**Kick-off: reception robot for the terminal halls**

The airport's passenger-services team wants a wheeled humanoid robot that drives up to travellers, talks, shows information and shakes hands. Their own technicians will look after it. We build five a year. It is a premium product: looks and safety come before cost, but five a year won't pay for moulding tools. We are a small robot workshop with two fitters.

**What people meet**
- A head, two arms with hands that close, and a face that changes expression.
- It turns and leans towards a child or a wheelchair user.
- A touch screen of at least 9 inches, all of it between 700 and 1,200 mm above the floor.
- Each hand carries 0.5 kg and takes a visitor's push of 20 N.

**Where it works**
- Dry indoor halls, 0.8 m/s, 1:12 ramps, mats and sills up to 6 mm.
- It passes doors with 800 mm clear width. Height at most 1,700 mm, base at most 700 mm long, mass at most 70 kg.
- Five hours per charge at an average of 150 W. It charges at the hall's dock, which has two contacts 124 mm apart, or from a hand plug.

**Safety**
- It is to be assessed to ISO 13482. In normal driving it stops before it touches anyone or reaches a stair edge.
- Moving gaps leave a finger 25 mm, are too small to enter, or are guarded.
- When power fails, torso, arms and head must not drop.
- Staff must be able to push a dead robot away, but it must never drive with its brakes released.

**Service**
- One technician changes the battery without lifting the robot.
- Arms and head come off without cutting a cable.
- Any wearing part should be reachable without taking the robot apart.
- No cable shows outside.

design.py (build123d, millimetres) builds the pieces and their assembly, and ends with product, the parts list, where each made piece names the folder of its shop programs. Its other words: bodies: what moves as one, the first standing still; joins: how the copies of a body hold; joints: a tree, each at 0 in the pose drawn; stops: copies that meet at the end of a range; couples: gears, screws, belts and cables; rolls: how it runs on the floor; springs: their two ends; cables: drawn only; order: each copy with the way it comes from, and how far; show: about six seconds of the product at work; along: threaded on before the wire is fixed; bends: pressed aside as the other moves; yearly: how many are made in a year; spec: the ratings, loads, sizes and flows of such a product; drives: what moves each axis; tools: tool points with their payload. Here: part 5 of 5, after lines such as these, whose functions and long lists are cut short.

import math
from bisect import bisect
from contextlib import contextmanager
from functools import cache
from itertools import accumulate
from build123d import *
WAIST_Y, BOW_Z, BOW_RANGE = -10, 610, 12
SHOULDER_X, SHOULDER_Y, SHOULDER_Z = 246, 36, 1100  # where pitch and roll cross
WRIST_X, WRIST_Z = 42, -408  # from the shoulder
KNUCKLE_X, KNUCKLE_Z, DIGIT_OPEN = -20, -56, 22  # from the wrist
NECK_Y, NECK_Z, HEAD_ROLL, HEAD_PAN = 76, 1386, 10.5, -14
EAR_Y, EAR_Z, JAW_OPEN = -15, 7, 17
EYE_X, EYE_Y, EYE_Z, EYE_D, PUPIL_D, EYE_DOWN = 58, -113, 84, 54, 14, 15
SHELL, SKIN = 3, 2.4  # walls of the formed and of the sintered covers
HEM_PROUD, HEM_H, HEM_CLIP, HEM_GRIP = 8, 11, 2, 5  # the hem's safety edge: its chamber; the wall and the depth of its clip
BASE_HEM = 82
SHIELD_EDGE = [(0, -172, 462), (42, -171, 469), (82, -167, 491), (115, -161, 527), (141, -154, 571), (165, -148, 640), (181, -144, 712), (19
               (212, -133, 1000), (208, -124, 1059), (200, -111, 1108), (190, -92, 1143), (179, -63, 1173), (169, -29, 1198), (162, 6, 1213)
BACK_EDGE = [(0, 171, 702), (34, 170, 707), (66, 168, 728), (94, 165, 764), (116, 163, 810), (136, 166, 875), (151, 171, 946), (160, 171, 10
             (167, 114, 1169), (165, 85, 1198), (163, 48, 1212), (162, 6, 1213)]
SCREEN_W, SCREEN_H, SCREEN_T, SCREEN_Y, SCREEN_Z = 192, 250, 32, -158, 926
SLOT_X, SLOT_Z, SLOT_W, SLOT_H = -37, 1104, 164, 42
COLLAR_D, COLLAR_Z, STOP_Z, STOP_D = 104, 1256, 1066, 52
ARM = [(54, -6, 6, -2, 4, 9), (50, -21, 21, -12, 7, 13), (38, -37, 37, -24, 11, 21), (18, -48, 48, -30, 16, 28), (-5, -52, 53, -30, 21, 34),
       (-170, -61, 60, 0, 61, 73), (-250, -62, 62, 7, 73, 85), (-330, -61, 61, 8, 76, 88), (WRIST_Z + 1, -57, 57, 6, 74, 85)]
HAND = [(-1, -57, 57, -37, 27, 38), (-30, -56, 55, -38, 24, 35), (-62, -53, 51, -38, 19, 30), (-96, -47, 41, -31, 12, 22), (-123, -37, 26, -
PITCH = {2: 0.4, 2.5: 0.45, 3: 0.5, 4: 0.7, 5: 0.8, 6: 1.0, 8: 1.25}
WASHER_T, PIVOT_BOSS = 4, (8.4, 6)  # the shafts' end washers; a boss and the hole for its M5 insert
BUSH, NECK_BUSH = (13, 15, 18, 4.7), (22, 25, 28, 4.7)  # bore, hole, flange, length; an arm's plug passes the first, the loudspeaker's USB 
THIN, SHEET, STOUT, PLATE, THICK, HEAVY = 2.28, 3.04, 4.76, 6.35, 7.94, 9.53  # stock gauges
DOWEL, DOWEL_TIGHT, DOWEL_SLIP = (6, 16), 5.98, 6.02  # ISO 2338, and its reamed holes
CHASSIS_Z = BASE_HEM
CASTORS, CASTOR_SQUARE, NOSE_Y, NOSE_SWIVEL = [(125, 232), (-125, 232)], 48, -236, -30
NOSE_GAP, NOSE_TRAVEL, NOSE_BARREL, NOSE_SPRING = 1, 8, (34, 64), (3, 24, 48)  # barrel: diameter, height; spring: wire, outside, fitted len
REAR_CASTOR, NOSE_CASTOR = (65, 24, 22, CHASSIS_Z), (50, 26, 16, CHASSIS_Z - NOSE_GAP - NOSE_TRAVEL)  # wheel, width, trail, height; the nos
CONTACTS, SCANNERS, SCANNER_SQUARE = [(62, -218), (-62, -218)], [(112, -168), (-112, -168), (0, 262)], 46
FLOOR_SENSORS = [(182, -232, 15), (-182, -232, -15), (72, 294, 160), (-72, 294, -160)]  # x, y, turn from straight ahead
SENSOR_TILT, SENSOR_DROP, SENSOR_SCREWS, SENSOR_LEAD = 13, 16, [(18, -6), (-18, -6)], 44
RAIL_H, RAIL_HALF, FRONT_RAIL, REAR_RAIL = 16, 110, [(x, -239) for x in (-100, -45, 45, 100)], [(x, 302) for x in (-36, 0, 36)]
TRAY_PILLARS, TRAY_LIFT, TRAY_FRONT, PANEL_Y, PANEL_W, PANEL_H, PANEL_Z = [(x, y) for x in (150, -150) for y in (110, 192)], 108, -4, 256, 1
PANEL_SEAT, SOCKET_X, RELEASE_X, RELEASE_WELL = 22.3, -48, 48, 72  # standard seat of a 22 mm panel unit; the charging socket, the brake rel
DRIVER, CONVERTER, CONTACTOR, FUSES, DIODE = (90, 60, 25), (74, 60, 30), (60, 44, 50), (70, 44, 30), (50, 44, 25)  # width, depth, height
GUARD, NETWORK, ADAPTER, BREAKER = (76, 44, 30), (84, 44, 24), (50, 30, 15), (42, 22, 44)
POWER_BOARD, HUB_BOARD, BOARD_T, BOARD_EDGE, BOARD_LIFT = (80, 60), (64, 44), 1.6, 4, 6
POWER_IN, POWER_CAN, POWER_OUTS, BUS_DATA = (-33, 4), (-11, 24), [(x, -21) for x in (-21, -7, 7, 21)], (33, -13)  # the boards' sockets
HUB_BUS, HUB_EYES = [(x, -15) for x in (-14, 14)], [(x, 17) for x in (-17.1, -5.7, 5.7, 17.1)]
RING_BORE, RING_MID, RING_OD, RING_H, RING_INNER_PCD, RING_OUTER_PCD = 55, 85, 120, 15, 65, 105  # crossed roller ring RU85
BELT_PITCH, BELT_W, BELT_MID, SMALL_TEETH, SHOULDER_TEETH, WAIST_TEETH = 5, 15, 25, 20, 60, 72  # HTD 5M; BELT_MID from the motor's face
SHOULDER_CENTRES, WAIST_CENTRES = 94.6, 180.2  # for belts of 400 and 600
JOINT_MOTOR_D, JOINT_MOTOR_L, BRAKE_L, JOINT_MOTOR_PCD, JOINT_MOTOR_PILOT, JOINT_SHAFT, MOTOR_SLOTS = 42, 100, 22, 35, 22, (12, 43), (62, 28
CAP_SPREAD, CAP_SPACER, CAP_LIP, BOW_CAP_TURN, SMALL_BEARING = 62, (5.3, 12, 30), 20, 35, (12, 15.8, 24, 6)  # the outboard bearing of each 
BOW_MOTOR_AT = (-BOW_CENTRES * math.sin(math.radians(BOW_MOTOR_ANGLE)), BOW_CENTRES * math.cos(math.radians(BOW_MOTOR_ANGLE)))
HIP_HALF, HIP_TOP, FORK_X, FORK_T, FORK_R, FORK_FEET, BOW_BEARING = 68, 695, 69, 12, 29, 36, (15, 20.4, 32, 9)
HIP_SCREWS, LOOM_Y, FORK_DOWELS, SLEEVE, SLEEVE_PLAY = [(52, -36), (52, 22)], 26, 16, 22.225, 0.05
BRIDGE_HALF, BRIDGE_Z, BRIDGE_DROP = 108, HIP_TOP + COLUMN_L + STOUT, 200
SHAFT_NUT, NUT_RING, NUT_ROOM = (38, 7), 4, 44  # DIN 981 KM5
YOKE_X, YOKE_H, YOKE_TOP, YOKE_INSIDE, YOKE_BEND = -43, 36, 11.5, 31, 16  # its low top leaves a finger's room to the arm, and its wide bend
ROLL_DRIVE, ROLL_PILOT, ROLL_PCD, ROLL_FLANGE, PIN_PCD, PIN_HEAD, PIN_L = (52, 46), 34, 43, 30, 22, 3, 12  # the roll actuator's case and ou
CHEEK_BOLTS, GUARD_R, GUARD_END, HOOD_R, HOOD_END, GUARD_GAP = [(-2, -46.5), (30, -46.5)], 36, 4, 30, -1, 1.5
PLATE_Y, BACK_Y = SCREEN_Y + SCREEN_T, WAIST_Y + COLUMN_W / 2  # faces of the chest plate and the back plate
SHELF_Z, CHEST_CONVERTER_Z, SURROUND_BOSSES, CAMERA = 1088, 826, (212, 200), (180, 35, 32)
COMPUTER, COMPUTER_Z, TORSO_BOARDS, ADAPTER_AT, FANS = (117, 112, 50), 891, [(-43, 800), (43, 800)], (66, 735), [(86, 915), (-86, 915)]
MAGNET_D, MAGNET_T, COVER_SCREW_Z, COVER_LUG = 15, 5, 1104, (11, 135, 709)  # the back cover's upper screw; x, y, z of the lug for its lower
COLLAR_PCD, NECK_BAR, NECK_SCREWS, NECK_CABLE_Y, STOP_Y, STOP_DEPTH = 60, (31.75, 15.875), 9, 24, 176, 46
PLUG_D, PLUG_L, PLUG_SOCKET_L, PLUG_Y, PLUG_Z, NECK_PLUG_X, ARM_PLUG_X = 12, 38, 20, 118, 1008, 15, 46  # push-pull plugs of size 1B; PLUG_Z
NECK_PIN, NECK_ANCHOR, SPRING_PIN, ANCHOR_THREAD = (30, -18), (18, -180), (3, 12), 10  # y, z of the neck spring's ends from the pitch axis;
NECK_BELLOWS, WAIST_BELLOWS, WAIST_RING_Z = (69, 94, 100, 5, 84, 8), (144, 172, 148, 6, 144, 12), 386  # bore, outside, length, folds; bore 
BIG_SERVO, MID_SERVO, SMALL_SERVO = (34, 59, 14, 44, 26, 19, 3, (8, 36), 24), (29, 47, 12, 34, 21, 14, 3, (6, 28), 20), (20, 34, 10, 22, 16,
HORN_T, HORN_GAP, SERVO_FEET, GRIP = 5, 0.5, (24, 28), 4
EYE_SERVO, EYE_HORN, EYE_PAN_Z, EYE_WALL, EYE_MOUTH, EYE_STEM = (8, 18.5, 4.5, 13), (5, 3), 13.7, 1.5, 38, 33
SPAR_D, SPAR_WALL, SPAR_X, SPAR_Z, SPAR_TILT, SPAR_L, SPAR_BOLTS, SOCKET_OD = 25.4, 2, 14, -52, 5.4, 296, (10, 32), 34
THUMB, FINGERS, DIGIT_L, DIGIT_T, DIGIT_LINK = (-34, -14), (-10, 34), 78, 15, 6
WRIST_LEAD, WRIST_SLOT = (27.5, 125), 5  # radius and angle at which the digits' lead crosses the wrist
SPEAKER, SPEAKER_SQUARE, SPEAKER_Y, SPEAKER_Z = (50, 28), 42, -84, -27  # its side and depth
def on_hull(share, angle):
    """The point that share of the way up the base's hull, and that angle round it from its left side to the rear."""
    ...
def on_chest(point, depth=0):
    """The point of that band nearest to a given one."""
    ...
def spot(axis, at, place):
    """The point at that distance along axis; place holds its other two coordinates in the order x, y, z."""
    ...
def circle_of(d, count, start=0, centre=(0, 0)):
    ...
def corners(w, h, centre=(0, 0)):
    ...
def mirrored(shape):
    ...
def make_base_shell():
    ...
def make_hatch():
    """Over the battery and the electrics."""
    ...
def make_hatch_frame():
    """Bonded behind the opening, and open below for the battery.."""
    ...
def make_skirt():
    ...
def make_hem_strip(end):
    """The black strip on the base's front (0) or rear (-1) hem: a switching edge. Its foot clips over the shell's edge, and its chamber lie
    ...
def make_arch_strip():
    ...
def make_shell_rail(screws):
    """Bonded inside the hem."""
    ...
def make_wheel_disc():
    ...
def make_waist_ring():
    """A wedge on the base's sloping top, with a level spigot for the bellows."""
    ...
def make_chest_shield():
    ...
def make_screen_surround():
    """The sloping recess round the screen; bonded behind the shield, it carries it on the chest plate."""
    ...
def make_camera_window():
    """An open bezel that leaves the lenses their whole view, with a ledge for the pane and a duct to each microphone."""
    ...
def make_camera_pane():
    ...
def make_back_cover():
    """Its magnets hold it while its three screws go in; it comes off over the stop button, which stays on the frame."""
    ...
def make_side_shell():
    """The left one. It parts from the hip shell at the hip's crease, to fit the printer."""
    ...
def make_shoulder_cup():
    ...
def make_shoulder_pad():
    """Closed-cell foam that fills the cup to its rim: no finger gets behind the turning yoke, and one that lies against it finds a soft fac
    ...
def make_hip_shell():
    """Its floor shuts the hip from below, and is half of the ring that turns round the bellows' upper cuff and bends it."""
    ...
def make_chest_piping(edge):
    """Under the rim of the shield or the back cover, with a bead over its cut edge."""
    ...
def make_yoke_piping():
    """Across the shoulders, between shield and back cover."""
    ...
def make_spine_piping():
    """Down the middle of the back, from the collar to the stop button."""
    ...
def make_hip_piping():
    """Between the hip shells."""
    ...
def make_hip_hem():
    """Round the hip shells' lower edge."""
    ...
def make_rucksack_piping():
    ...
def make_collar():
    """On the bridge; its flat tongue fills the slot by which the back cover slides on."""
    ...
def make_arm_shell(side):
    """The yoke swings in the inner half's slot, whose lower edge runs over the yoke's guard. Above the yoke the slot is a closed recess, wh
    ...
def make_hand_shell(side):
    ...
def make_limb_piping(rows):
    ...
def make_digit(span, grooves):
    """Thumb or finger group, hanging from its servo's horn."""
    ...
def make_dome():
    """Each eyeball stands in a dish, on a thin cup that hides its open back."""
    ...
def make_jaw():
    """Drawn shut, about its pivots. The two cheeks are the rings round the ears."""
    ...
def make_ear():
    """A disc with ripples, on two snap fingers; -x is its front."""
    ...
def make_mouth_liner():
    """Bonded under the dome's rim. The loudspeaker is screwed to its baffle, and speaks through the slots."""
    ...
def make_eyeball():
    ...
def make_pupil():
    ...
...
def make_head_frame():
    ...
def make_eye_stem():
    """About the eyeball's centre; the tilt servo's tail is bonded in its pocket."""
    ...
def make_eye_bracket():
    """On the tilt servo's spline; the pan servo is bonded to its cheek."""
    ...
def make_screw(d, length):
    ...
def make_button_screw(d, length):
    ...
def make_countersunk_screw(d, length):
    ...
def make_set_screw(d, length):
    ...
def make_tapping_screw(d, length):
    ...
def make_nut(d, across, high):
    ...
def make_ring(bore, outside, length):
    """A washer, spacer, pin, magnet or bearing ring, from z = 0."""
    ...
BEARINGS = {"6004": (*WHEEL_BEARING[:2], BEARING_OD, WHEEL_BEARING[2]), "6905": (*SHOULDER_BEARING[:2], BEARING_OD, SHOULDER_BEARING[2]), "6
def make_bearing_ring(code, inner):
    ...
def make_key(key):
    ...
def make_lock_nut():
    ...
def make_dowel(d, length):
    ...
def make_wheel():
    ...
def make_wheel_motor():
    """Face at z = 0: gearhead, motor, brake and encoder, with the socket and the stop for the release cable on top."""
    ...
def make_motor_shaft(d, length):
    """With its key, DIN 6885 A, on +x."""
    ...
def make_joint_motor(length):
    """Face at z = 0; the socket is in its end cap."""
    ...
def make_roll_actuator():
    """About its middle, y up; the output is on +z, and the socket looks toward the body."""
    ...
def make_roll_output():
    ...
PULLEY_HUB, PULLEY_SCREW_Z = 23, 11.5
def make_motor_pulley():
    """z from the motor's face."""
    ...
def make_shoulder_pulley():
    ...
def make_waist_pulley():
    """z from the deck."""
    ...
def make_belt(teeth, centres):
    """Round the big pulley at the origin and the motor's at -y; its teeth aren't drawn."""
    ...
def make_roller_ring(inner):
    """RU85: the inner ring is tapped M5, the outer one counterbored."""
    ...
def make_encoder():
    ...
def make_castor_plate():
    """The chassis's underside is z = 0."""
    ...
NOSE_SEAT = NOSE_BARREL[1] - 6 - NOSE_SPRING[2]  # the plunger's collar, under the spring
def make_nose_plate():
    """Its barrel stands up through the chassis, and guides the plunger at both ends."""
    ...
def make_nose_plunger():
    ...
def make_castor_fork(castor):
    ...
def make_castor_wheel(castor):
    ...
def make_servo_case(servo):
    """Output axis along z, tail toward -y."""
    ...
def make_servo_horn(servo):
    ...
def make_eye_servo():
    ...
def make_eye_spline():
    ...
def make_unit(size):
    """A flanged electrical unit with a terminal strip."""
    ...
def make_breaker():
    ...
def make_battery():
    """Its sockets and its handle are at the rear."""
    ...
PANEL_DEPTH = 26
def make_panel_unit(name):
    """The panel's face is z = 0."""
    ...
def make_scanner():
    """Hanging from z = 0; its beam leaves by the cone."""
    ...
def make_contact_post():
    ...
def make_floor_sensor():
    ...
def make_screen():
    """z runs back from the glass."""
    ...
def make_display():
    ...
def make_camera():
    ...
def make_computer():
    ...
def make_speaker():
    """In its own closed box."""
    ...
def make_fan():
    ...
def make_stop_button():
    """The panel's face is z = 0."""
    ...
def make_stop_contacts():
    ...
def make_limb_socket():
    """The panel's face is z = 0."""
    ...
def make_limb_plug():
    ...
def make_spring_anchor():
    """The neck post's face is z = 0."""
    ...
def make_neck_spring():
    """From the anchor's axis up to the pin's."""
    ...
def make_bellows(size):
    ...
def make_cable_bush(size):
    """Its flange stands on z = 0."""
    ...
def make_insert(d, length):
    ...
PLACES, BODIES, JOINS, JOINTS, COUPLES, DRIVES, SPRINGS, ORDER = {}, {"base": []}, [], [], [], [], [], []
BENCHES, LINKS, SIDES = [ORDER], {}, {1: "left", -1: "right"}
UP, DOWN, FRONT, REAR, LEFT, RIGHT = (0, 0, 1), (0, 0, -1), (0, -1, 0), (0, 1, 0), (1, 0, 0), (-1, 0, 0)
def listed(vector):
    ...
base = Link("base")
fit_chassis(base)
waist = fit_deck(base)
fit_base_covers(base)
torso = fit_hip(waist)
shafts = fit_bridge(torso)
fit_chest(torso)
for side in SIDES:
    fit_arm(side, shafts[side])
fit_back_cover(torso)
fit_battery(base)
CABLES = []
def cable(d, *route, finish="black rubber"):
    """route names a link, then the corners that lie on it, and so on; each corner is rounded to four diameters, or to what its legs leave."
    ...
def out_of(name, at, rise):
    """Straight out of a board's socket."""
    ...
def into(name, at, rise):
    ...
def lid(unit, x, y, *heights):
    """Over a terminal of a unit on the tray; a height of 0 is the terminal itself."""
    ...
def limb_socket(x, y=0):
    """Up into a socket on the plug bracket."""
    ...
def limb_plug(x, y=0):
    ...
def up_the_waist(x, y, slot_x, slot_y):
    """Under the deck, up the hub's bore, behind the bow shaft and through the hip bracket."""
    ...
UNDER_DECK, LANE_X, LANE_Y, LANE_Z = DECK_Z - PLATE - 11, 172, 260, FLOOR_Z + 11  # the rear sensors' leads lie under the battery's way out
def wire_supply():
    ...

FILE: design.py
def wire_safety():
    inputs, ports = iter([(7 * k - 24.5, y) for y in (-18, 18) for k in range(8)]), iter(range(24, -25, -12))
    home = lambda z: (base, *lid("Safety controller", *next(inputs), z, 0))
    hub = lambda z: (base, *lid("Ethernet hub", next(ports), -18, z, 0))
    from_rear = lambda side, lane: (base, (side * 140, LANE_Y + lane, LANE_Z), (side * (LANE_X + lane), 225, LANE_Z), (side * (LANE_X + lane), 140, 160), (side * LANE_X, 130, 256), (side * 110, 96, 256))
    sensor_lead = lambda x, y, turn: (base * Pos(x, y, CHASSIS_Z) * Rot(0, 0, turn), tuple((SENSOR_SEAT * Pos(0, 0, 30)).position), (0, SENSOR_LEAD, SENSOR_LEAD * math.tan(math.radians(SENSOR_TILT)) - SENSOR_DROP), (0, SENSOR_LEAD, LANE_Z - CHASSIS_Z if y > 0 else 100))
    for at in FLOOR_SENSORS[:2]:
        cable(3, *sensor_lead(*at), base, (at[0] / 2, -70, 248), *home(248))
    for x, y in SCANNERS[:2]:
        cable(3, base, (x, y - 4, CHASSIS_Z), (x, y - 4, 190), (x * 0.7, -70, 244), *home(244))
        cable(4.5, base, (x, y + 4, CHASSIS_Z), (x, y + 4, 176), (x / 8, -150, 215), (x / 16 - 2, -60, 254), *hub(254))
    cable(4.5, base, *hub(UNDER_DECK - 8)[:0:-1], *up_the_waist(0, 10, 5, 5), (14, 56, 756), (14, 44, COMPUTER_Z - COMPUTER[1] / 2))
    cable(4.5, base, (SCANNERS[2][0] - 2, SCANNERS[2][1] + 5, CHASSIS_Z), (SCANNERS[2][0] - 2, SCANNERS[2][1] + 5, LANE_Z), *from_rear(-1, 5)[:-2], (-LANE_X - 5, 125, 268), (-110, 96, 268), *hub(268))
    cable(3, base, *lid("Fuse block", -12, -18, 0, 262), (-100, 60, 262), *hub(262))
    hem = on_hull(0.08, -64)
    cable(3, base, (hem.X, hem.Y + SHELL + HEM_CLIP, BASE_HEM + 2), (hem.X, hem.Y + 17, BASE_HEM + 2), (hem.X, hem.Y + 17, 170), (110, -70, 240), *home(240))
    rim = on_chest((SHIELD_EDGE[6][0] - 6.5, *SHIELD_EDGE[6][1:]), 7)
    cable(3, base, *home(UNDER_DECK)[:0:-1], *up_the_waist(2, -10, 3, -6), (8, -40, HIP_TOP + 50), (120, -112, rim.Z), (rim.X - 20, rim.Y, rim.Z), tuple(rim))
    cable(4, base, *home(UNDER_DECK)[:0:-1], *up_the_waist(-2, -11, -1, 0), (0, 84, 760), (18, 100, 980), (18, 100, 1040), (2, 102, STOP_Z), (0, STOP_Y - STOP_DEPTH, STOP_Z))
    cable(3, base, (RELEASE_X, PANEL_Y - PANEL_DEPTH, PANEL_Z + 7), (RELEASE_X, 210, PANEL_Z + 7), (52, 150, 240), (62, 80, 240), *home(240))
    cable(3, base, *lid("Fuse block", 10, -18, 0, 258), (-36, 100, 258), *home(258))
    cable(3, base, *lid("Contactor", -4, -18, 0, 266), (32, 160, 266), *home(266))
    cable(3, base, *lid("Wheel driver", -16, 26, 0, 248), *home(248))
    for side, at in zip(SIDES, FLOOR_SENSORS[2:]):
        cable(3, *sensor_lead(*at), *from_rear(side, 0), *home(256))
    cable(3, base, (*SCANNERS[2], CHASSIS_Z), (*SCANNERS[2], LANE_Z), *from_rear(1, 4), *home(256))
    hem = on_hull(0.08, 47)
    cable(3, base, (hem.X - 3.6, hem.Y - 3.6, BASE_HEM + 2), (hem.X - 11, hem.Y - 11, BASE_HEM + 2), (hem.X - 11, hem.Y - 11, 110), *from_rear(1, 8)[3:], *home(256))

def wire_torso():
    top, bottom, lid_y = COMPUTER_Z + COMPUTER[1] / 2, COMPUTER_Z - COMPUTER[1] / 2, PLATE_Y + SHEET + CONVERTER[2]
    bow_y, bow_z, tail = WAIST_Y + BOW_MOTOR_AT[0], BOW_Z + BOW_MOTOR_AT[1], 9 - JOINT_MOTOR_L - BRAKE_L
    adapter = lambda x, *heights: [(x - ADAPTER_AT[0], BACK_Y + SHEET + ADAPTER[2] + y, ADAPTER_AT[1] + 11) for y in heights]
    cable(6, *out_of("Torso board", POWER_OUTS[2], 42), torso, (0, LOOM_Y + 4, 722), (0, LOOM_Y + 4, bow_z), (-50, -12, bow_z), (-50, bow_y + 12, bow_z))
    cable(6, *out_of("Torso board", POWER_OUTS[3], 32), torso, (4, 42, 730), (4, -55, 730), (15, -62, CHEST_CONVERTER_Z - 26), (15, lid_y, CHEST_CONVERTER_Z - 26))
    cable(8, torso, (-15, lid_y, CHEST_CONVERTER_Z - 26), (-15, -62, CHEST_CONVERTER_Z - 26), (-7, -55, 740), (-7, 14, 740), (-34, 56, 740), *into("Bus board", POWER_IN, 40))
    cable(3, *out_of("Torso board", POWER_CAN, 26), torso, (-POWER_CAN[0] - TORSO_BOARDS[0][0], 42, bottom))
    cable(3, torso, (-43, 52, bottom), (-43, 52, 800), *adapter(10, 29, 0))
    cable(2, torso, *adapter(-10, 0, 22), *into("Bus board", BUS_DATA, 30))
    cable(6, torso, (0, 36, top), (0, 36, top + 29), (0, -45, top + 29), (0, -90, 1010), (0, PLATE_Y - 6, 1010))
    cable(4, torso, (7, 24, top), (7, 24, top + 29), (7, -50, top + 29), (SLOT_X, -68, SLOT_Z), (SLOT_X, CAMERA_Y + CAMERA[1], SLOT_Z))
    for side, out, (x, z) in zip(SIDES, POWER_OUTS, FANS):
        motor = LINKS[f"{SIDES[side]} shoulder pitch"]
        cable(6, *out_of("Torso board", out, 62), torso, (36 + 4 * side, 78, 960), (42 + 4 * side, 60, 1048), motor, (0, 41, tail), (0, 12, tail))
        cable(3, torso, (side * (SHAFT_END + 4), SHOULDER_Y, SHOULDER_Z - 34), (side * (SHAFT_END + 4), SHOULDER_Y, 1046), motor, (0, 36, tail + 3), (0, 12, tail + 3))
        for k, colour in ((1, "red"), (-1, "black")):
            cable(1.5, torso, (side * COMPUTER[0] / 2, 24, z - 38 - k), (x + side * k, 13, z - 38 - k), (x + side * k, 13, z - 20), finish=f"{colour} rubber")


def wire_arm(side):
    """The leads of the roll actuator and of the hand share one plug, which passes trunnion and shaft."""
    root, arm, hand = (LINKS[f"{SIDES[side]} {part}"] for part in ("shoulder", "arm", "hand"))
    tail, (radius, angle), x = MID_SERVO[2] - MID_SERVO[1] - 2, WRIST_LEAD, side * ARM_PLUG_X
    through = lambda y: (*limb_plug(x + y), (x + y, PLUG_Y, SHOULDER_Z), (side * 26 + y, 74, SHOULDER_Z), (side * 26 + y, SHOULDER_Y + side * y, SHOULDER_Z), root, (-31, y, 0))
    slot = lambda z: (*circle_of(2 * radius, 1, angle)[0], z)
    cable(4.5, *out_of("Torso board", POWER_OUTS[side < 0], 76), *limb_socket(x + 2.2))
    cable(4, *out_of("Bus board", POWER_OUTS[0 if side > 0 else 3], 100), *limb_socket(x - 2.2))
    cable(4.5, *through(-2.2), (-25.5, -2.2, -17), arm, (-11, -5, -28.5), (6, -5, -29))
    cable(4, *through(2.2), (-25.5, 5, -17), arm, (-11, 12, -28.5), (SPAR_X, 20, -29.5), (SPAR_X, 20, -70), (6, 24, -125), (8, -24, -190), (52, -28, -300), (50, -30, -335), (WRIST_X + 6, tail - 3, -352), (WRIST_X + 4, tail, -372))
    cable(3.5, arm, (WRIST_X - 3, tail, -372), (WRIST_X - 7, tail - 3, -346), (16, -14, -346), (18, 20, -346), hand, slot(20), slot(-10), (-22, 15, KNUCKLE_Z + 23))
    cable(3.5, hand, (-17, 10, KNUCKLE_Z + 23), (-17, 10, -18), (-17, -14, -18), (-17, -14, KNUCKLE_Z + 23))


def wire_head():
    tilt, head, rise, face = LINKS["tilt"], LINKS["head"], NECK_Y + NECK_CABLE_Y, BIG_SERVO[3] / 2 + 2.1
    front, tail = ROLL_SERVO_Y - face, MID_SERVO[2] - MID_SERVO[1]
    up_the_neck = lambda x, y: (torso, (x, rise + y, 1140), (x, rise + y, BRIDGE_Z + 14))
    for out, x in zip(POWER_OUTS[1:3], (NECK_PLUG_X, -NECK_PLUG_X)):
        cable(5, *out_of("Bus board", out, 100), *limb_socket(x))
    cable(5, *limb_plug(NECK_PLUG_X), (NECK_PLUG_X, PLUG_Y, 1080), *up_the_neck(-2, 6), (-20, NECK_Y + 19, 1222), (-face - 0.6, NECK_Y + 14, 1280), (-face - 0.6, NECK_Y + 3, 1349))
    cable(4, torso, (-face, NECK_Y - 2, 1350), (-face, NECK_Y - 18, 1366), tilt, (-32, -46, -22), (-36, -50, -58), (-36, front, -58), (-36, front, -3))
    cable(5, *limb_plug(-NECK_PLUG_X), (-NECK_PLUG_X, PLUG_Y, 1080), *up_the_neck(-7, -1), (-24, NECK_Y + 12, 1222), (-face - 3, NECK_Y + 4, 1290), (-face - 5, NECK_Y - 12, 1340), (-face - 5, NECK_Y - 18, 1370), tilt, (-52, -36, -18),
          (-51, -58, 41), (-2, -62, 43), (-2, tail + 1, 43))
    cable(4, tilt, (2, tail + 1, 52), (2, -58, 52), head, (-36, 12, 66), (-70, 56, 58), (-76, 30, 88), (-66, -12, 90), (-66, -58, 90), (-30, -64, 78), *into("Servo hub", HUB_BUS[0], 20))
    cable(4, *out_of("Servo hub", HUB_BUS[1], 20), head, (30, -64, 78), (66, -58, 90), (66, -10, 90), (74, EAR_Y, 58), (JAW_SERVO_X - 4, EAR_Y, EAR_Z - tail - 1))
    cable(3, torso, (30, 48, COMPUTER_Z + COMPUTER[1] / 2), (30, 48, 972), (22, 90, 972), (18, 92, 1050), *up_the_neck(7, 0), (13, rise, 1215), (15, rise + 2, 1364), tilt, (42, 28, -14), (62, -4, -14), (78, 26, 6),
          head, (48, 72, 70), (48, 10, 78), (48, -52, 78), (36, -44, 10), (0, SPEAKER_Y + SPEAKER[1] + 16, SPEAKER_Z), (0, SPEAKER_Y + SPEAKER[1], SPEAKER_Z))
    for side, ports in zip(SIDES, (HUB_EYES[2:], HUB_EYES[1::-1])):
        carrier, beside = LINKS[f"{SIDES[side]} eye"], lambda x, y, z: (side * (EYE_X - x), EYE_Y + y, EYE_Z + z)
        cable(1.5, *out_of("Servo hub", ports[0], 18), head, beside(7.2, 49, -5), beside(7.2, 32, -5), beside(5.2, 26, -4.2), beside(5.2, 21, -4.6), beside(4, 15, -8.5), beside(3, 4, -4.8))
        cable(1.5, *out_of("Servo hub", ports[1], 18), head, beside(7.2, 49, -2.6), beside(7.2, 32, -2.6), beside(5.4, 26, -1), beside(5.4, 21, 1), carrier, (-side * 11, 16, 0), (-side * 12, 11, 13), (-side * 2, 4.5, EYE_PAN_Z + 2))


wire_supply()
wire_safety()
wire_torso()
wire_head()
for side in SIDES:
    wire_arm(side)


def copies(name, piece):
    return [place * piece for place in PLACES[name]]


if __name__ == "__main__":
    assembly = Compound(children=[
        *copies("Chassis plate", make_chassis_plate()),  # Chassis plate
        *copies("Bearing block", make_bearing_block()),  # Bearing block
        *copies("Bearing retainer", make_bearing_retainer()),  # Bearing retainer
        *copies("Wheel axle", make_wheel_axle()),  # Wheel axle
        *copies("Wheel disc", make_wheel_disc()),  # Wheel disc
        *copies("Battery runner", make_battery_runner()),  # Battery runner
        *copies("Sensor holder", make_sensor_holder()),  # Sensor holder
        *copies("Electrics tray", make_electrics_tray()),  # Electrics tray
        *copies("Battery bar", make_battery_bar()),  # Battery bar
        *copies("Deck plate", make_deck_plate()),  # Deck plate
        *copies("Motor plate", make_motor_plate()),  # Motor plate
        *copies("Bearing cap", make_bearing_cap()),  # Bearing cap
        *copies("Waist hub", make_waist_hub()),  # Waist hub
        *copies("Base shell", make_base_shell()),  # Base shell
        *copies("Hatch", make_hatch()),  # Hatch
        *copies("Hatch frame", make_hatch_frame()),  # Hatch frame
        *copies("Skirt", make_skirt()),  # Skirt
        *copies("Waist ring", make_waist_ring()),  # Waist ring
        *copies("Fork base", make_fork_base()),  # Fork base
        *copies("Fork cheek", make_fork_cheek()),  # Fork cheek
        *copies("Bow gear", make_bow_gear()),  # Bow gear
        *copies("Bow pinion", make_bow_pinion()),  # Bow pinion
        *copies("Hip bracket", make_hip_bracket()),  # Hip bracket
        *copies("Column", make_column()),  # Column
        *copies("Column strap", make_column_strap()),  # Column strap
        *copies("Bridge plate", make_bridge_plate()),  # Bridge plate
        *copies("Left shoulder angle", make_shoulder_angle(1)),  # Left shoulder angle
        *copies("Right shoulder angle", make_shoulder_angle(-1)),  # Right shoulder angle
        *copies("Shoulder housing", make_shoulder_housing()),  # Shoulder housing
        *copies("Shoulder shaft", make_shoulder_shaft()),  # Shoulder shaft
        *copies("Collar", make_collar()),  # Collar
        *copies("Neck post", make_neck_post()),  # Neck post
        *copies("Neck seat", make_neck_seat()),  # Neck seat
        *copies("Neck cross", make_neck_cross()),  # Neck cross
        *copies("Roll frame", make_roll_frame()),  # Roll frame
        *copies("Turntable hub", make_turntable_hub()),  # Turntable hub
        *copies("Head frame", make_head_frame()),  # Head frame
        *copies("Dome", make_dome()),  # Dome
        *copies("Mouth liner", make_mouth_liner()),  # Mouth liner
        *copies("Jaw", make_jaw()),  # Jaw
        *copies("Ear", make_ear()),  # Ear
        *copies("Eye stem", make_eye_stem()),  # Eye stem
        *copies("Eye bracket", make_eye_bracket()),  # Eye bracket
        *copies("Eyeball", make_eyeball()),  # Eyeball
        *copies("Pupil", make_pupil()),  # Pupil
        *copies("Chest plate", make_chest_plate()),  # Chest plate
        *copies("Back plate", make_back_plate()),  # Back plate
        *copies("Stop plate", make_stop_plate()),  # Stop plate
        *copies("Plug bracket", make_plug_bracket()),  # Plug bracket
        *copies("Chest shield", make_chest_shield()),  # Chest shield
        *copies("Screen surround", make_screen_surround()),  # Screen surround
        *copies("Camera window", make_camera_window()),  # Camera window
        *copies("Camera pane", make_camera_pane()),  # Camera pane
        *copies("Back cover", make_back_cover()),  # Back cover
        *copies("Trunnion", make_trunnion()),  # Trunnion
        *copies("Yoke", make_yoke()),  # Yoke
        *copies("Yoke guard", make_yoke_guard(-YOKE_H / 2, GUARD_R, GUARD_END)),  # Yoke guard
        *copies("Yoke hood", make_yoke_guard(YOKE_TOP, HOOD_R, HOOD_END)),  # Yoke hood
        *copies("Shoulder pad", make_shoulder_pad()),  # Shoulder pad
        *copies("Roll pin", make_roll_pin()),  # Roll pin
        *copies("Drive cheek", make_roll_cheek(*CHEEKS["Drive cheek"])),  # Drive cheek
        *copies("Bearing cheek", make_roll_cheek(*CHEEKS["Bearing cheek"])),  # Bearing cheek
        *copies("Spar socket", make_spar_socket()),  # Spar socket
        *copies("Spar", make_spar()),  # Spar
        *copies("Wrist holder", make_wrist_holder()),  # Wrist holder
        *copies("Palm", make_palm()),  # Palm
        *copies("Wheel inner spacer", make_spacer("Wheel inner spacer")),  # Wheel inner spacer
        *copies("Wheel outer spacer", make_spacer("Wheel outer spacer")),  # Wheel outer spacer
        *copies("Shoulder inner spacer", make_spacer("Shoulder inner spacer")),  # Shoulder inner spacer
        *copies("Shoulder outer spacer", make_spacer("Shoulder outer spacer")),  # Shoulder outer spacer
        *copies("Bow sleeve", make_bow_sleeve()),  # Bow sleeve
        *copies("Pedestal post", make_pillar("Pedestal post")),  # Pedestal post
        *copies("Chest standoff", make_pillar("Chest standoff")),  # Chest standoff
        *copies("Tray pillar", make_pillar("Tray pillar")),  # Tray pillar
        *copies("Stop pillar", make_pillar("Stop pillar")),  # Stop pillar
        *copies("Bow shaft", make_pillar("Bow shaft")),  # Bow shaft
        *copies("Front rail", make_shell_rail(FRONT_RAIL)),  # Front rail
        *copies("Rear rail", make_shell_rail(REAR_RAIL)),  # Rear rail
        *copies("Power board", make_board(POWER_BOARD)),  # Power board
        *copies("Torso board", make_board(POWER_BOARD)),  # Torso board
        *copies("Bus board", make_board(POWER_BOARD)),  # Bus board
        *copies("Servo hub", make_board(HUB_BOARD)),  # Servo hub
        *copies("Thumb", make_digit(THUMB, 0)),  # Thumb
        *copies("Fingers", make_digit(FINGERS, 2)),  # Fingers
        *copies("Left hip shell", make_hip_shell()),  # Left hip shell
        *copies("Right hip shell", mirrored(make_hip_shell())),  # Right hip shell
        *copies("Left side shell", make_side_shell()),  # Left side shell
        *copies("Right side shell", mirrored(make_side_shell())),  # Right side shell
        *copies("Left shoulder cup", make_shoulder_cup()),  # Left shoulder cup
        *copies("Right shoulder cup", mirrored(make_shoulder_cup())),  # Right shoulder cup
        *copies("Left arm outer shell", make_arm_shell(1)),  # Left arm outer shell
        *copies("Right arm outer shell", mirrored(make_arm_shell(1))),  # Right arm outer shell
        *copies("Left arm inner shell", make_arm_shell(-1)),  # Left arm inner shell
        *copies("Right arm inner shell", mirrored(make_arm_shell(-1))),  # Right arm inner shell
        *copies("Left hand outer shell", make_hand_shell(1)),  # Left hand outer shell
        *copies("Right hand outer shell", mirrored(make_hand_shell(1))),  # Right hand outer shell
        *copies("Left hand inner shell", make_hand_shell(-1)),  # Left hand inner shell
        *copies("Right hand inner shell", mirrored(make_hand_shell(-1))),  # Right hand inner shell
        *copies("Left arm piping", make_limb_piping(tuple(ARM))),  # Left arm piping
        *copies("Right arm piping", mirrored(make_limb_piping(tuple(ARM)))),  # Right arm piping
        *copies("Left hand piping", make_limb_piping(tuple(HAND))),  # Left hand piping
        *copies("Right hand piping", mirrored(make_limb_piping(tuple(HAND)))),  # Right hand piping
        *copies("Front hem strip", make_hem_strip(0)),  # Front hem strip
        *copies("Rear hem strip", make_hem_strip(-1)),  # Rear hem strip
        *copies("Arch strip", make_arch_strip()),  # Arch strip
        *copies("Shield piping", make_chest_piping(SHIELD_EDGE)),  # Shield piping
        *copies("Back piping", make_chest_piping(BACK_EDGE)),  # Back piping
        *copies("Yoke piping", make_yoke_piping()),  # Yoke piping
        *copies("Spine piping", make_spine_piping()),  # Spine piping
        *copies("Hip piping", make_hip_piping()),  # Hip piping
        *copies("Hip hem piping", make_hip_hem()),  # Hip hem piping
        *copies("Rucksack piping", make_rucksack_piping()),  # Rucksack piping
        *copies("Wheel", make_wheel()),  # Wheel
        *copies("Motor pulley", make_motor_pulley()),  # Motor pulley
        *copies("Shoulder pulley", make_shoulder_pulley()),  # Shoulder pulley
        *copies("Waist pulley", make_waist_pulley()),  # Waist pulley
        *copies("Battery", make_battery()),  # Battery
        *copies("Floor sensor", make_floor_sensor()),  # Floor sensor
        *copies("Laser scanner", make_scanner()),  # Laser scanner
        *copies("Computer", make_computer()),  # Computer
        *copies("Fan", make_fan()),  # Fan
        *copies("Stop button", make_stop_button()),  # Stop button
        *copies("Stop contacts", make_stop_contacts()),  # Stop contacts
        *copies("Eye servo", make_eye_servo()),  # Eye servo
        *copies("Eye servo output", make_eye_spline()),  # Eye servo output
        *copies("Waist bellows", make_bellows(WAIST_BELLOWS)),  # Waist bellows
        *copies("Neck bellows", make_bellows(NECK_BELLOWS)),  # Neck bellows
        *copies("Wheel gearmotor", make_wheel_motor()),  # Wheel gearmotor
        *copies("Wheel gearmotor output", make_motor_shaft(12, 25)),  # Wheel gearmotor output
        *copies("Joint gearmotor", make_joint_motor(JOINT_MOTOR_L)),  # Joint gearmotor
        *copies("Joint gearmotor output", make_motor_shaft(*JOINT_SHAFT)),  # Joint gearmotor output
        *copies("Braked gearmotor", make_joint_motor(JOINT_MOTOR_L + BRAKE_L)),  # Braked gearmotor
        *copies("Braked gearmotor output", make_motor_shaft(*JOINT_SHAFT)),  # Braked gearmotor output
        *copies("Roll actuator", make_roll_actuator()),  # Roll actuator
        *copies("Roll actuator output", make_roll_output()),  # Roll actuator output
        *copies("Waist belt", make_belt(WAIST_TEETH, WAIST_CENTRES)),  # Waist belt
        *copies("Shoulder belt", make_belt(SHOULDER_TEETH, SHOULDER_CENTRES)),  # Shoulder belt
        *copies("Roller ring", make_roller_ring(False)),  # Roller ring
        *copies("Roller ring output", make_roller_ring(True)),  # Roller ring output
        *copies("Shoulder encoder", make_encoder()),  # Shoulder encoder
        *copies("Encoder magnet", make_ring(22.1, 29, 8)),  # Encoder magnet
        *copies("Shaft nut", make_lock_nut()),  # Shaft nut
        *copies("Nut ring", make_ring(25.1, 30, NUT_RING)),  # Nut ring
        *copies("Pulley ring", make_ring(12.1, 15, 2)),  # Pulley ring
        *copies("Wheel key", make_key(WHEEL_KEY)),  # Wheel key
        *copies("Shoulder key", make_key(SHOULDER_KEY)),  # Shoulder key
        *copies("Trunnion key", make_key(TRUNNION_KEY)),  # Trunnion key
        *copies("Dowel 6x16", make_dowel(*DOWEL)),  # Dowel 6x16
        *copies("Dowel 3x12", make_dowel(*SPRING_PIN)),  # Dowel 3x12
        *copies("Castor plate", make_castor_plate()),  # Castor plate
        *copies("Castor fork", make_castor_fork(REAR_CASTOR)),  # Castor fork
        *copies("Castor wheel", make_castor_wheel(REAR_CASTOR)),  # Castor wheel
        *copies("Nose castor plate", make_nose_plate()),  # Nose castor plate
        *copies("Nose castor plunger", make_nose_plunger()),  # Nose castor plunger
        *copies("Nose castor spring", make_ring(NOSE_SPRING[1] - 2 * NOSE_SPRING[0], *NOSE_SPRING[1:])),  # Nose castor spring
        *copies("Nose castor fork", make_castor_fork(NOSE_CASTOR)),  # Nose castor fork
        *copies("Nose castor wheel", make_castor_wheel(NOSE_CASTOR)),  # Nose castor wheel
        *copies("Big servo", make_servo_case(BIG_SERVO)),  # Big servo
        *copies("Big servo output", make_servo_horn(BIG_SERVO)),  # Big servo output
        *copies("Mid servo", make_servo_case(MID_SERVO)),  # Mid servo
        *copies("Mid servo output", make_servo_horn(MID_SERVO)),  # Mid servo output
        *copies("Small servo", make_servo_case(SMALL_SERVO)),  # Small servo
        *copies("Small servo output", make_servo_horn(SMALL_SERVO)),  # Small servo output
        *copies("Wheel driver", make_unit(DRIVER)),  # Wheel driver
        *copies("Converter", make_unit(CONVERTER)),  # Converter
        *copies("Contactor", make_unit(CONTACTOR)),  # Contactor
        *copies("Main breaker", make_breaker()),  # Main breaker
        *copies("Charging socket", make_panel_unit("Charging socket")),  # Charging socket
        *copies("Brake release", make_panel_unit("Brake release")),  # Brake release
        *copies("Panel nut", make_nut(22, 27, 5)),  # Panel nut
        *copies("Charging contact", make_contact_post()),  # Charging contact
        *copies("Touch screen", make_screen()),  # Touch screen
        *copies("Display glass", make_display()),  # Display glass
        *copies("Depth camera", make_camera()),  # Depth camera
        *copies("Loudspeaker", make_speaker()),  # Loudspeaker
        *copies("Cover magnet", make_ring(0, MAGNET_D, MAGNET_T)),  # Cover magnet
        *copies("Insert M5x7", make_insert(5, 7)),  # Insert M5x7
        *copies("Fuse block", make_unit(FUSES)),  # Fuse block
        *copies("Charge diode", make_unit(DIODE)),  # Charge diode
        *copies("Safety controller", make_unit(GUARD)),  # Safety controller
        *copies("Ethernet hub", make_unit(NETWORK)),  # Ethernet hub
        *copies("Bus adapter", make_unit(ADAPTER)),  # Bus adapter
        *copies("Board spacer", make_ring(3.2, 6, BOARD_LIFT)),  # Board spacer
        *copies("Cap spacer", make_ring(*CAP_SPACER)),  # Cap spacer
        *copies("Wheel washer", make_ring(8.4, 23, WASHER_T)),  # Wheel washer
        *copies("Bow washer", make_ring(8.4, 20, WASHER_T)),  # Bow washer
        *copies("Cable bush", make_cable_bush(BUSH)),  # Cable bush
        *copies("Neck bush", make_cable_bush(NECK_BUSH)),  # Neck bush
        *copies("Limb socket", make_limb_socket()),  # Limb socket
        *copies("Limb plug", make_limb_plug()),  # Limb plug
        *copies("Neck spring", make_neck_spring()),  # Neck spring
        *copies("Spring anchor", make_spring_anchor()),  # Spring anchor
        *copies("Insert M4x6", make_insert(4, 6)),  # Insert M4x6
        *copies("Nut M8", make_nut(8, 13, 6.8)),  # Nut M8
        *copies("Thin nut M12", make_nut(12, 18, 6)),  # Thin nut M12
        *copies("Lock nut M5", make_nut(5, 8, 6.2)),  # Lock nut M5
        *copies("Lock nut M4", make_nut(4, 7, 5)),  # Lock nut M4
        *copies("Bearing 6004 inner", make_bearing_ring("6004", True)),  # Bearing 6004 inner
        *copies("Bearing 6004 outer", make_bearing_ring("6004", False)),  # Bearing 6004 outer
        *copies("Bearing 6905 inner", make_bearing_ring("6905", True)),  # Bearing 6905 inner
        *copies("Bearing 6905 outer", make_bearing_ring("6905", False)),  # Bearing 6905 outer
        *copies("Bearing 6002 inner", make_bearing_ring("6002", True)),  # Bearing 6002 inner
        *copies("Bearing 6002 outer", make_bearing_ring("6002", False)),  # Bearing 6002 outer
        *copies("Bearing 6805 inner", make_bearing_ring("6805", True)),  # Bearing 6805 inner
        *copies("Bearing 6805 outer", make_bearing_ring("6805", False)),  # Bearing 6805 outer
        *copies("Bearing 625 inner", make_bearing_ring("625", True)),  # Bearing 625 inner
        *copies("Bearing 625 outer", make_bearing_ring("625", False)),  # Bearing 625 outer
        *copies("Bearing 6901 inner", make_bearing_ring("6901", True)),  # Bearing 6901 inner
        *copies("Bearing 6901 outer", make_bearing_ring("6901", False)),  # Bearing 6901 outer
        *copies("Button screw M4x8", make_button_screw(4, 8)),  # Button screw M4x8
        *copies("Button screw M4x14", make_button_screw(4, 14)),  # Button screw M4x14
        *copies("Button screw M8x16", make_button_screw(8, 16)),  # Button screw M8x16
        *copies("Cap screw M2x5", make_screw(2, 5)),  # Cap screw M2x5
        *copies("Cap screw M2x8", make_screw(2, 8)),  # Cap screw M2x8
        *copies("Cap screw M2x10", make_screw(2, 10)),  # Cap screw M2x10
        *copies("Cap screw M2.5x14", make_screw(2.5, 14)),  # Cap screw M2.5x14
        *copies("Cap screw M3x6", make_screw(3, 6)),  # Cap screw M3x6
        *copies("Cap screw M3x8", make_screw(3, 8)),  # Cap screw M3x8
        *copies("Cap screw M3x10", make_screw(3, 10)),  # Cap screw M3x10
        *copies("Cap screw M3x12", make_screw(3, 12)),  # Cap screw M3x12
        *copies("Cap screw M3x14", make_screw(3, 14)),  # Cap screw M3x14
        *copies("Cap screw M4x6", make_screw(4, 6)),  # Cap screw M4x6
        *copies("Cap screw M4x8", make_screw(4, 8)),  # Cap screw M4x8
        *copies("Cap screw M4x10", make_screw(4, 10)),  # Cap screw M4x10
        *copies("Cap screw M4x12", make_screw(4, 12)),  # Cap screw M4x12
        *copies("Cap screw M4x14", make_screw(4, 14)),  # Cap screw M4x14
        *copies("Cap screw M4x16", make_screw(4, 16)),  # Cap screw M4x16
        *copies("Cap screw M4x40", make_screw(4, 40)),  # Cap screw M4x40
        *copies("Cap screw M5x10", make_screw(5, 10)),  # Cap screw M5x10
        *copies("Cap screw M5x12", make_screw(5, 12)),  # Cap screw M5x12
        *copies("Cap screw M5x16", make_screw(5, 16)),  # Cap screw M5x16
        *copies("Cap screw M5x40", make_screw(5, 40)),  # Cap screw M5x40
        *copies("Cap screw M5x50", make_screw(5, 50)),  # Cap screw M5x50
        *copies("Cap screw M5x70", make_screw(5, 70)),  # Cap screw M5x70
        *copies("Cap screw M6x10", make_screw(6, 10)),  # Cap screw M6x10
        *copies("Cap screw M6x16", make_screw(6, 16)),  # Cap screw M6x16
        *copies("Cap screw M6x20", make_screw(6, 20)),  # Cap screw M6x20
        *copies("Cap screw M8x20", make_screw(8, 20)),  # Cap screw M8x20
        *copies("Countersunk screw M3x12", make_countersunk_screw(3, 12)),  # Countersunk screw M3x12
        *copies("Countersunk screw M5x16", make_countersunk_screw(5, 16)),  # Countersunk screw M5x16
        *copies("Countersunk screw M5x45", make_countersunk_screw(5, 45)),  # Countersunk screw M5x45
        *copies("Set screw M4x5", make_set_screw(4, 5)),  # Set screw M4x5
        *copies("Tapping screw 2.9x9.5", make_tapping_screw(2.9, 9.5)),  # Tapping screw 2.9x9.5
        *copies("Tapping screw 2.9x13", make_tapping_screw(2.9, 13)),  # Tapping screw 2.9x13
        *copies("Tapping screw 2.9x16", make_tapping_screw(2.9, 16)),  # Tapping screw 2.9x16
        *copies("Tapping screw 4.2x19", make_tapping_screw(4.2, 19)),  # Tapping screw 4.2x19
    ])


# ---------------------------------------------------------------- the product
def made(material, finish, *names):
    return {name: {"folder": name.lower().replace(" ", "_"), "material": material, "finish": finish} for name in names}


def handed(*names):
    return [f"{side.title()} {name}" for name in names for side in SIDES.values()]


def bought(name, material, finish, grams=None, *threads):
    return {"bought": name, "material": material, "finish": finish, **({"grams": grams} if grams else {}), **({"threads": sum(threads, [])} if threads else {})}

def thread(d, axis, span, places=((0, 0),), male=False, pitch=None):
    return [{"male": male, "d": d, "pitch": pitch or PITCH[d], "from": listed(spot(axis, span[0], place)), "to": listed(spot(axis, span[1], place))} for place in places]


def servo_pieces(piece, name, servo, grams):
    width, length, nose, d, face = *servo[:3], servo[6], servo_span(servo) / 2
    sides = [thread(d, "x", (way * width / 2, way * (width / 2 - 5)), side_holes(servo)) for way in (1, -1)]
    feet = thread(d, "y", (nose - length, nose - length + 6), corners(*SERVO_FEET)) if servo is BIG_SERVO else []
    horns = [thread(d, "z", (way * face, way * (face - HORN_T)), circle_of(servo[5], 4, 45)) for way in ((1, -1) if servo is BIG_SERVO else (1,))]
    return {piece: bought(name, "PA6-GF30", "black plastic", round(0.9 * grams), *sides, feet), f"{piece} output": bought(name, "aluminium 6061-T6", "aluminium", round(0.1 * grams), *horns)}


def motor_pieces(piece, name, grams, *threads):
    return {piece: bought(name, "mild steel S235", "black paint", grams, *threads), f"{piece} output": bought(name, "steel C45", "steel")}


def castor_pieces(piece, name, tread, grams):
    return {f"{piece} plate": bought(name, "steel DC01", "zinc steel", 0.4 * grams), f"{piece} fork": bought(name, "steel DC01", "zinc steel", 0.35 * grams), f"{piece} wheel": bought(name, "PA6", tread, 0.25 * grams)}


STANDARDS = {"Cap screw": "ISO4762", "Button screw": "ISO7380", "Countersunk screw": "ISO10642", "Set screw": "ISO4026", "Tapping screw": "TAPPING", "Nut": "ISO4032", "Lock nut": "ISO10511", "Insert": "INSERT", "Dowel": "ISO2338"}
FACE_THREADS = thread(4, "z", (0, -8), circle_of(JOINT_MOTOR_PCD, 4, 45))
SCREEN = "touch monitor 10.4 inch, 12 V 9 W, VESA 75"
ROLLER_RING = "crossed roller bearing RU85, 55 x 120 x 15"
NOSE_UNIT = "sprung swivel castor 50 x 26, plate 62 x 62, 8 travel to a stop, 160 to 240 N, 70 kg"
ROLL_UNIT = "servo actuator 24 V 25 W, strain wave 100:1, 8 Nm rated, crossed roller output bearing for 40 Nm, with absolute encoder and CAN driver"
CONNECTOR = "keyed push-pull connector size 1B, 7 ways of 7 A, cable plug and M12 panel socket"
MICRO_SERVO = "micro servo 5 V 0.07 Nm, geared, with potentiometer"
PIECES = {
    **made("ABS", "white paint", "Base shell", "Skirt", "Chest shield"),
    **made("PA12", "white paint", "Hatch", "Back cover", "Screen surround", "Wheel disc", "Dome", "Jaw", "Ear", "Eyeball", "Thumb", "Fingers",
           *handed("hip shell", "side shell", "arm outer shell", "arm inner shell", "hand outer shell", "hand inner shell")),
    **made("PA12", "black paint", "Collar", "Mouth liner", "Pupil", "Camera window", "Waist ring", "Neck cross", "Roll frame", "Head frame", "Sensor holder", "Yoke guard", "Yoke hood", *handed("shoulder cup")),
    **made("PA12", "light grey plastic", "Hatch frame", "Front rail", "Rear rail", "Spar socket", "Wrist holder", "Palm", "Eye stem", "Eye bracket", "Battery runner"),
    **made("acrylic", "clear", "Camera pane"),
    **made("foam", "black rubber", "Shoulder pad"),
    **made("aluminium 6061-T6", "aluminium", "Chassis plate", "Bearing block", "Bearing retainer", "Battery bar", "Deck plate", "Motor plate", "Bearing cap", "Waist hub", "Fork base", "Fork cheek", "Shoulder housing", "Neck post", "Neck seat",
           "Turntable hub", "Back plate", "Bridge plate", "Spar", "Pedestal post", "Chest standoff", "Tray pillar", "Stop pillar", "Stop plate", "Column strap", "Bow sleeve", *CHEEKS, *SPACERS),
    **made("aluminium 6061-T6", "black paint", "Trunnion"),
    **made("aluminium 5052-H32", "aluminium", "Chest plate", "Electrics tray", "Plug bracket", *handed("shoulder angle")),
    **made("structural steel S355", "zinc steel", "Hip bracket"),
    **made("structural steel S355", "blackened steel", "Yoke"),
    **made("aluminium 6063-T6", "aluminium", "Column"),
    **made("steel C45", "steel", "Wheel axle", "Bow shaft", "Shoulder shaft", "Roll pin"),
    **made("alloy steel 42CrMo4", "steel", "Bow gear", "Bow pinion"),  # as sold, quenched and tempered; greased
    **made("FR4", "green plastic", "Power board", "Torso board", "Bus board", "Servo hub"),
    **{name: bought("EPDM piping profile, cut to length", "rubber EPDM", "black rubber") for name in ("Back piping", "Yoke piping", "Spine piping", "Hip piping", "Hip hem piping", "Rucksack piping", *handed("arm piping", "hand piping"))},
    **{name: bought("EPDM switching safety edge with clip foot for 3 mm, two-wire 8k2, cut to length", "rubber EPDM", "black rubber") for name in ("Front hem strip", "Rear hem strip")},
    "Shield piping": bought("EPDM switching safety edge, two-wire 8k2, cut to length", "rubber EPDM", "black rubber"),
    "Arch strip": bought("EPDM edge strip, cut to length", "rubber EPDM", "black rubber"),
    "Waist bellows": bought("round bellows 144 x 172 x 148", "rubber CR", "black rubber"),
    "Neck bellows": bought("round bellows 94 x 100, cuffs 69 and 84", "rubber CR", "black rubber"),
    "Wheel": bought("drive wheel 235 x 45, solid tyre on aluminium, keyed bore 20", "aluminium 6061-T6", "black rubber", 1400),
    **castor_pieces("Castor", "swivel castor 65 x 24, plate 62 x 62, 60 kg", "dark grey plastic", 320),
    **castor_pieces("Nose castor", NOSE_UNIT, "#d8c22a plastic", 380),
    "Nose castor plunger": bought(NOSE_UNIT, "steel C45", "zinc steel", 130),
    "Nose castor spring": bought(NOSE_UNIT, "spring steel", "steel", 30),
    **motor_pieces("Wheel gearmotor", "DC motor 24 V 100 W with 45:1 gearhead, keyed shaft 12, encoder, and 7 Nm spring brake with hand release", 1650),
    **motor_pieces("Joint gearmotor", "servo gearmotor 24 V 30 W, planetary 100:1, keyed shaft 12, with absolute encoder and CAN driver", 620, FACE_THREADS),
    **motor_pieces("Braked gearmotor", "servo gearmotor 24 V 40 W, planetary 130:1, keyed shaft 12, with spring brake, absolute encoder and CAN driver", 800, FACE_THREADS),
    "Roll actuator": bought(ROLL_UNIT, "aluminium 7075-T6", "black paint", 320, *(thread(3, "z", (way * ROLL_DRIVE[1] / 2, way * (ROLL_DRIVE[1] / 2 - 7)), CHEEK_SCREWS) for way in (1, -1))),
    "Roll actuator output": bought(ROLL_UNIT, "steel C45", "steel", 60, thread(4, "z", (YOKE_INSIDE, YOKE_INSIDE - 8), PIN_SCREWS)),
    **servo_pieces("Big servo", "bus servo 12 V 4.4 A, 10.6 Nm stall, 272:1, with absolute encoder and idler", BIG_SERVO, 165),
    **servo_pieces("Mid servo", "bus servo 12 V 2.3 A, 4.1 Nm stall, 354:1, with absolute encoder", MID_SERVO, 82),
    **servo_pieces("Small servo", "bus servo 12 V 0.8 A, 0.9 Nm stall, 288:1, with absolute encoder", SMALL_SERVO, 23),
    "Eye servo": bought(MICRO_SERVO, "ABS", "black plastic", 3.5),
    "Eye servo output": bought(MICRO_SERVO, "brass C360", "brass", 0.5, thread(2, "z", (EYE_SERVO[3] / 2 + EYE_HORN[1], EYE_SERVO[3] / 2 + EYE_HORN[1] - 5))),
    "Motor pulley": bought("timing pulley HTD 5M, 20 teeth, keyed bore 12", "aluminium 6061-T6", "aluminium", None, thread(4, "y", (PULLEY_HUB / 2, JOINT_SHAFT[0] / 2), [(0, PULLEY_SCREW_Z)])),
    "Shoulder pulley": bought("timing pulley HTD 5M, 60 teeth, keyed bore 25", "aluminium 6061-T6", "aluminium"),
    "Waist pulley": bought("timing pulley HTD 5M, 72 teeth, bore 55, with bolt circle", "aluminium 6061-T6", "aluminium"),
    "Shoulder belt": bought("timing belt HTD 400-5M-15", "rubber CR", "black rubber"),
    "Waist belt": bought("timing belt HTD 600-5M-15", "rubber CR", "black rubber"),
    "Roller ring": bought(ROLLER_RING, "bearing steel 100Cr6", "steel"),
    "Roller ring output": bought(ROLLER_RING, "bearing steel 100Cr6", "steel", None, thread(5, "z", (RING_H, 0), RING_SCREWS)),
    **{f"Bearing {code} {ring}": {"bought": f"BEARING {code}"} if code != "6905" else bought("ball bearing 6905-2RS, 25 x 42 x 9", "bearing steel 100Cr6", "steel") for code in BEARINGS for ring in ("inner", "outer")},
    "Shaft nut": bought("slotted shaft nut DIN 981 KM5, M25 x 1.5", "steel C45", "blackened steel", None, thread(25, "z", (0, SHAFT_NUT[1]), pitch=1.5)),
    "Nut ring": bought("steel spacer 25 x 30 x 4", "steel C45", "steel"),
    "Pulley ring": bought("steel spacer 12 x 15 x 2", "steel C45", "steel"),
    "Shoulder encoder": bought("absolute ring encoder 5 V, 14 bit", "PA6-GF30", "black plastic", 25),
    "Encoder magnet": bought("magnet ring 22 x 29 x 8 for the ring encoder", "mild steel S235", "dark grey plastic", 12),
    "Wheel key": bought("parallel key DIN 6885 A 6 x 6 x 25", "steel C45", "steel"),
    "Shoulder key": bought("parallel key DIN 6885 A 8 x 7 x 18", "steel C45", "steel"),
    "Trunnion key": bought("parallel key DIN 6885 A 6 x 6 x 20", "steel C45", "steel"),
    "Battery": bought("LiFePO4 battery 25.6 V 40 Ah, slide-in, with protection board, thermistor and plugs", "ABS", "dark grey plastic", 11500),
    "Main breaker": bought("main switch and circuit breaker 30 A", "PA6", "black plastic", 70),
    "Charging socket": bought("panel charging socket 30 V 20 A, 22 mm", "PA6", "black plastic", 25, thread(22, "z", (0, -PANEL_DEPTH), male=True, pitch=1)),
    "Brake release": bought("latching pull knob for two Bowden cables, 22 mm, with key lock and 24 V break contact", "PA6", "black plastic", 80, thread(22, "z", (0, -PANEL_DEPTH), male=True, pitch=1)),
    "Panel nut": bought("panel nut M22 x 1", "brass C360", "brass", None, thread(22, "z", (0, 5), pitch=1)),
    "Safety controller": bought("safety controller 24 V, sixteen inputs, two outputs, CAN", "PA6", "yellow plastic", 150),
    "Laser scanner": bought("laser scanner 24 V 2 W, 360 deg, 8 m, with field outputs and Ethernet", "PC", "black plastic", 110),
    "Ethernet hub": bought("Ethernet switching hub 24 V 2 W, five ports", "aluminium 6061-T6", "dark grey paint", 110),
    "Bus adapter": bought("USB to half-duplex servo bus adapter 5 V", "ABS", "black plastic", 15),
    "Contactor": bought("safety contactor 24 V 50 A, two channels", "PA6", "light grey plastic", 260),
    "Wheel driver": bought("two-channel motor driver 24 V 2 x 10 A, with brake outputs, stop input and CAN", "aluminium 6061-T6", "blue paint", 190),
    "Converter": bought("DC-DC converter 24 V to 12 V 20 A", "aluminium 6061-T6", "aluminium", 280),
    "Fuse block": bought("blade fuse block 32 V with minus bar, fuses 7.5 A, 3 A and 1 A", "PA6", "black plastic", 90),
    "Charge diode": bought("ideal diode module 30 V, two inlets, with 15 A fuse", "aluminium 6061-T6", "aluminium", 80),
    "Charging contact": bought("insulated charging contact 30 V 15 A, M8", "PA6", "black plastic", 45, thread(8, "z", (0, 18), male=True)),
    "Floor sensor": bought("time-of-flight floor sensor 24 V, M12", "brass C360", "black plastic", 25, thread(12, "z", (0, 30), male=True, pitch=1)),
    "Computer": bought("mini computer 12 V 35 W, with CAN, Ethernet and radio, VESA 100", "aluminium 6061-T6", "dark grey paint", 850, thread(4, "z", (0, 7), corners(100, 100))),
    "Touch screen": bought(SCREEN, "ABS", "black plastic", 1100, thread(4, "z", (SCREEN_T, SCREEN_T - 7), corners(75, 75))),
    "Display glass": bought(SCREEN, "glass", "#dfe6f0 plastic", 140),
    "Depth camera": bought("depth camera with two microphones, USB 5 V 2.5 W", "ABS", "black plastic", 220, thread(4, "z", (0, 7), CAMERA_SCREWS)),
    "Loudspeaker": bought("USB loudspeaker 5 V 5 W in a closed box, 50 x 50", "ABS", "black plastic", 70),
    "Fan": bought("fan 40 x 10, 12 V 1 W", "PBT-GF30", "black plastic", 14),
    "Stop button": bought("emergency stop button 22 mm, latching", "PA6", "red plastic", 25, thread(22, "z", (0, -14), male=True, pitch=1)),
    "Stop contacts": bought("contact block 24 V, two break contacts, with ring nut", "PA6", "black plastic", 35, thread(22, "z", (-STOUT, -14), pitch=1)),
    "Cover magnet": {"bought": f"MAGNET {MAGNET_D}x{MAGNET_T}"},
    "Thin nut M12": {"bought": "ISO4035 M12x1"},
    "Cable bush": bought("cable grommet 13 for a 15 hole", "rubber EPDM", "black rubber"),
    "Neck bush": bought("cable grommet 22 for a 25 hole", "rubber EPDM", "black rubber"),
    "Limb socket": bought(CONNECTOR, "brass C360", "chrome", 10, thread(PLUG_D, "z", (0, -10), male=True, pitch=1)),
    "Limb plug": bought(CONNECTOR, "brass C360", "chrome", 18),
    "Neck spring": bought("extension spring 1.2 x 11, 40 coils, 0.56 N/mm, 6 N initial tension, free length 117, with a short and a long swivel eye", "spring steel", "steel", 14),
    "Spring anchor": bought("grooved anchor post M4 for extension springs", "stainless steel 303", "steel", None, thread(4, "z", (0, 2 - ANCHOR_THREAD), male=True)),
    "Board spacer": bought("spacer 3.2 x 6 x 6", "PA6", "white plastic"),
    "Wheel washer": bought("heavy washer DIN 6340, 8.4 x 23 x 4", "mild steel S235", "zinc steel"),
    "Bow washer": bought("heavy washer 8.4 x 20 x 4", "mild steel S235", "zinc steel"),
    "Cap spacer": bought("spacer 5.3 x 12 x 30", "aluminium 6061-T6", "aluminium"),
    **{name: {"bought": f"{STANDARDS[kind]} {size}"} for name in PLACES for kind, gap, size in [name.rpartition(" ")] if kind in STANDARDS},
}

product = {
    "name": "EuGenius reception robot",
    "yearly": 5,
    "pieces": PIECES,
    "bodies": BODIES,
    "bends": [["Waist bellows-1", f"{name}-1"] for name in handed("hip shell")] + [["Neck bellows-1", "Neck cross-1"]],
    "joins": JOINS,
    # The chin meets the chest 18 degrees down, and 10 with the mouth wide open; the controller stops short of it.
    # It rolls a raised arm by 30 degrees at most, which leaves a finger's room between the arm's top and the armhole's rim.
    "joints": JOINTS,
    "stops": [{"joint": "nose castor travel", "at": at, "between": ["Nose castor plunger-1", "Nose castor plate-1"]} for at in (0, NOSE_TRAVEL)],
    "springs": [{"copy": "Nose castor spring-1", "from": ["base", [0, NOSE_Y, CHASSIS_Z + NOSE_SEAT + NOSE_SPRING[2]]], "to": ["nose castor plunger", [0, NOSE_Y, CHASSIS_Z + NOSE_SEAT]]}, *SPRINGS],
    "couples": COUPLES,
    "drives": DRIVES,  # a bus servo is rated at a fifth of its stall; the peaks of neck and shoulders are current limits, so that a person can push head and arm away
    # The wheel driver ramps at 1.5 m/s2 and the spring brakes give 2.0; the tail lifts at 3.0. Bowed, with an arm raised or with something near in the scanners' field, the robot creeps at 0.1 m/s.
    "rolls": {"along": FRONT, "wheels": [["left wheel", "Wheel-1"], ["right wheel", "Wheel-2"], ["left castor", "Castor wheel-1"], ["right castor", "Castor wheel-2"]]},
    "tools": [{"on": f"Palm-{k}", "at": LINKS[f"{side} hand"].point(KNUCKLE_X, 0, KNUCKLE_Z - DIGIT_L / 2), "payload_kg": 0.5} for k, side in enumerate(SIDES.values(), 1)],
    # Rails. 25.6 V, 30 A: battery plug, main breaker, contactor. All drives hang behind the contactor; the brakes of wheels, bow and shoulders close without power.
    #   Power board, on 30 A plugs: 20 A to the wheel driver (both wheel motors with their brakes and encoders), 20 A to the drive loom, 5 A to the waist turn motor.
    #   Torso board, on the drive loom and 12 A plugs: 7.5 A to the bow motor, 5 A to each shoulder (pitch motor, its ring encoder, roll actuator; 4 A at their limit), 10 A to the chest converter.
    #   CAN runs in each of these cables, and on to the computer and the battery.
    # 12 V, 20 A from the chest converter: bus board, on 10 A plugs, each servo on a stub of its own. 5 A to each arm (wrist and two digits, 3.9 A at stall),
    #   7.5 A to the neck (pitch and roll, 5.8 A at their limit), 7.5 A to the head (pan, jaw and servo hub, 5.1 A). The bus adapter, on the computer's USB, is the master of this bus.
    # 5 V, 2 A on the head's servo hub: four eye servos.
    # Fuse block, between breaker and contactor: 7.5 A to the base converter, 3 A to the safety controller, 1 A to the Ethernet hub. Its minus bar returns to the battery, and is tied to the chassis.
    #   The safety controller feeds and reads the three scanners, the four floor sensors, the two hem edges, the shield's edge, the stop button's two contacts and the brake release's contact.
    #   Scanners and floor sensors stop the wheel driver before anything is touched; an edge stops its drives and backs them off, from creep speed within 6; the stop button drops the contactor.
    #   Each scanner also sends its scans by Ethernet, over the hub and up the waist, to the computer, which maps and steers by them.
    # 12 V, 20 A from the base converter: the logic loom to the computer, which feeds screen, camera with its microphones, loudspeaker, bus adapter and fans.
    # Charging, with the breaker on or off: contacts or panel socket, charge diode, which keeps both dead, the battery's own charge plug.
    # The knob in the hatch's pocket pulls both wheel brakes open by Bowden cables, so that the robot can be pushed without power.
    #   It needs the staff's key, and while it is out its contact keeps the contactor open: the robot can't drive with its brakes released.
    # The looms unplug at both ends. Arms, neck and head unplug at the plug bracket and the loudspeaker at the computer, and come off with their plugs on.
    "cables": CABLES,
    # Screws in metal that have no lock nut are set with medium threadlocker.
    "order": ORDER,
    "show": [{"move": {"roll": 400, "neck pan": -HEAD_PAN, "neck roll": -HEAD_ROLL, "jaw": -JAW_OPEN, "left eye tilt": -20, "right eye tilt": -20}, "seconds": 1.4},
             {"move": {"waist turn": 20, "neck pan": 45, "left shoulder pitch": 100, "left shoulder roll": 25, "left wrist": 45, "left thumb": 30, "left fingers": 30, "jaw": 0, "left eye pan": 20, "right eye pan": 20}, "seconds": 1.7},
             {"move": {"waist turn": 0, "neck pan": -HEAD_PAN, "left shoulder pitch": 0, "left shoulder roll": 0, "left wrist": 0, "left thumb": 0, "left fingers": 0, "jaw": -JAW_OPEN, "left eye pan": 0, "right eye pan": 0,
                       "right shoulder pitch": 45, "right shoulder roll": 8, "right thumb": 35, "right fingers": 35}, "seconds": 1.7},
             {"move": {"waist bow": 10, "right shoulder pitch": 62, "right wrist": 20, "right thumb": -10, "right fingers": -10, "neck pitch": 6, "jaw": -6, "left eye tilt": 8, "right eye tilt": 8}, "seconds": 1.2},
             {"move": {"waist bow": 0, "right shoulder pitch": 0, "right shoulder roll": 0, "right wrist": 0, "neck pitch": -8, "neck roll": 0, "jaw": 0, "left eye tilt": 0, "right eye tilt": 0}, "seconds": 1.3}],
    "spec": {"grams": 60000, "volts": 25.6, "watts": 150, "run_hours": 5, "loads": [{"on": f"{name} outer shell-1", "newtons": 20, "way": REAR} for name in handed("hand")]},
}
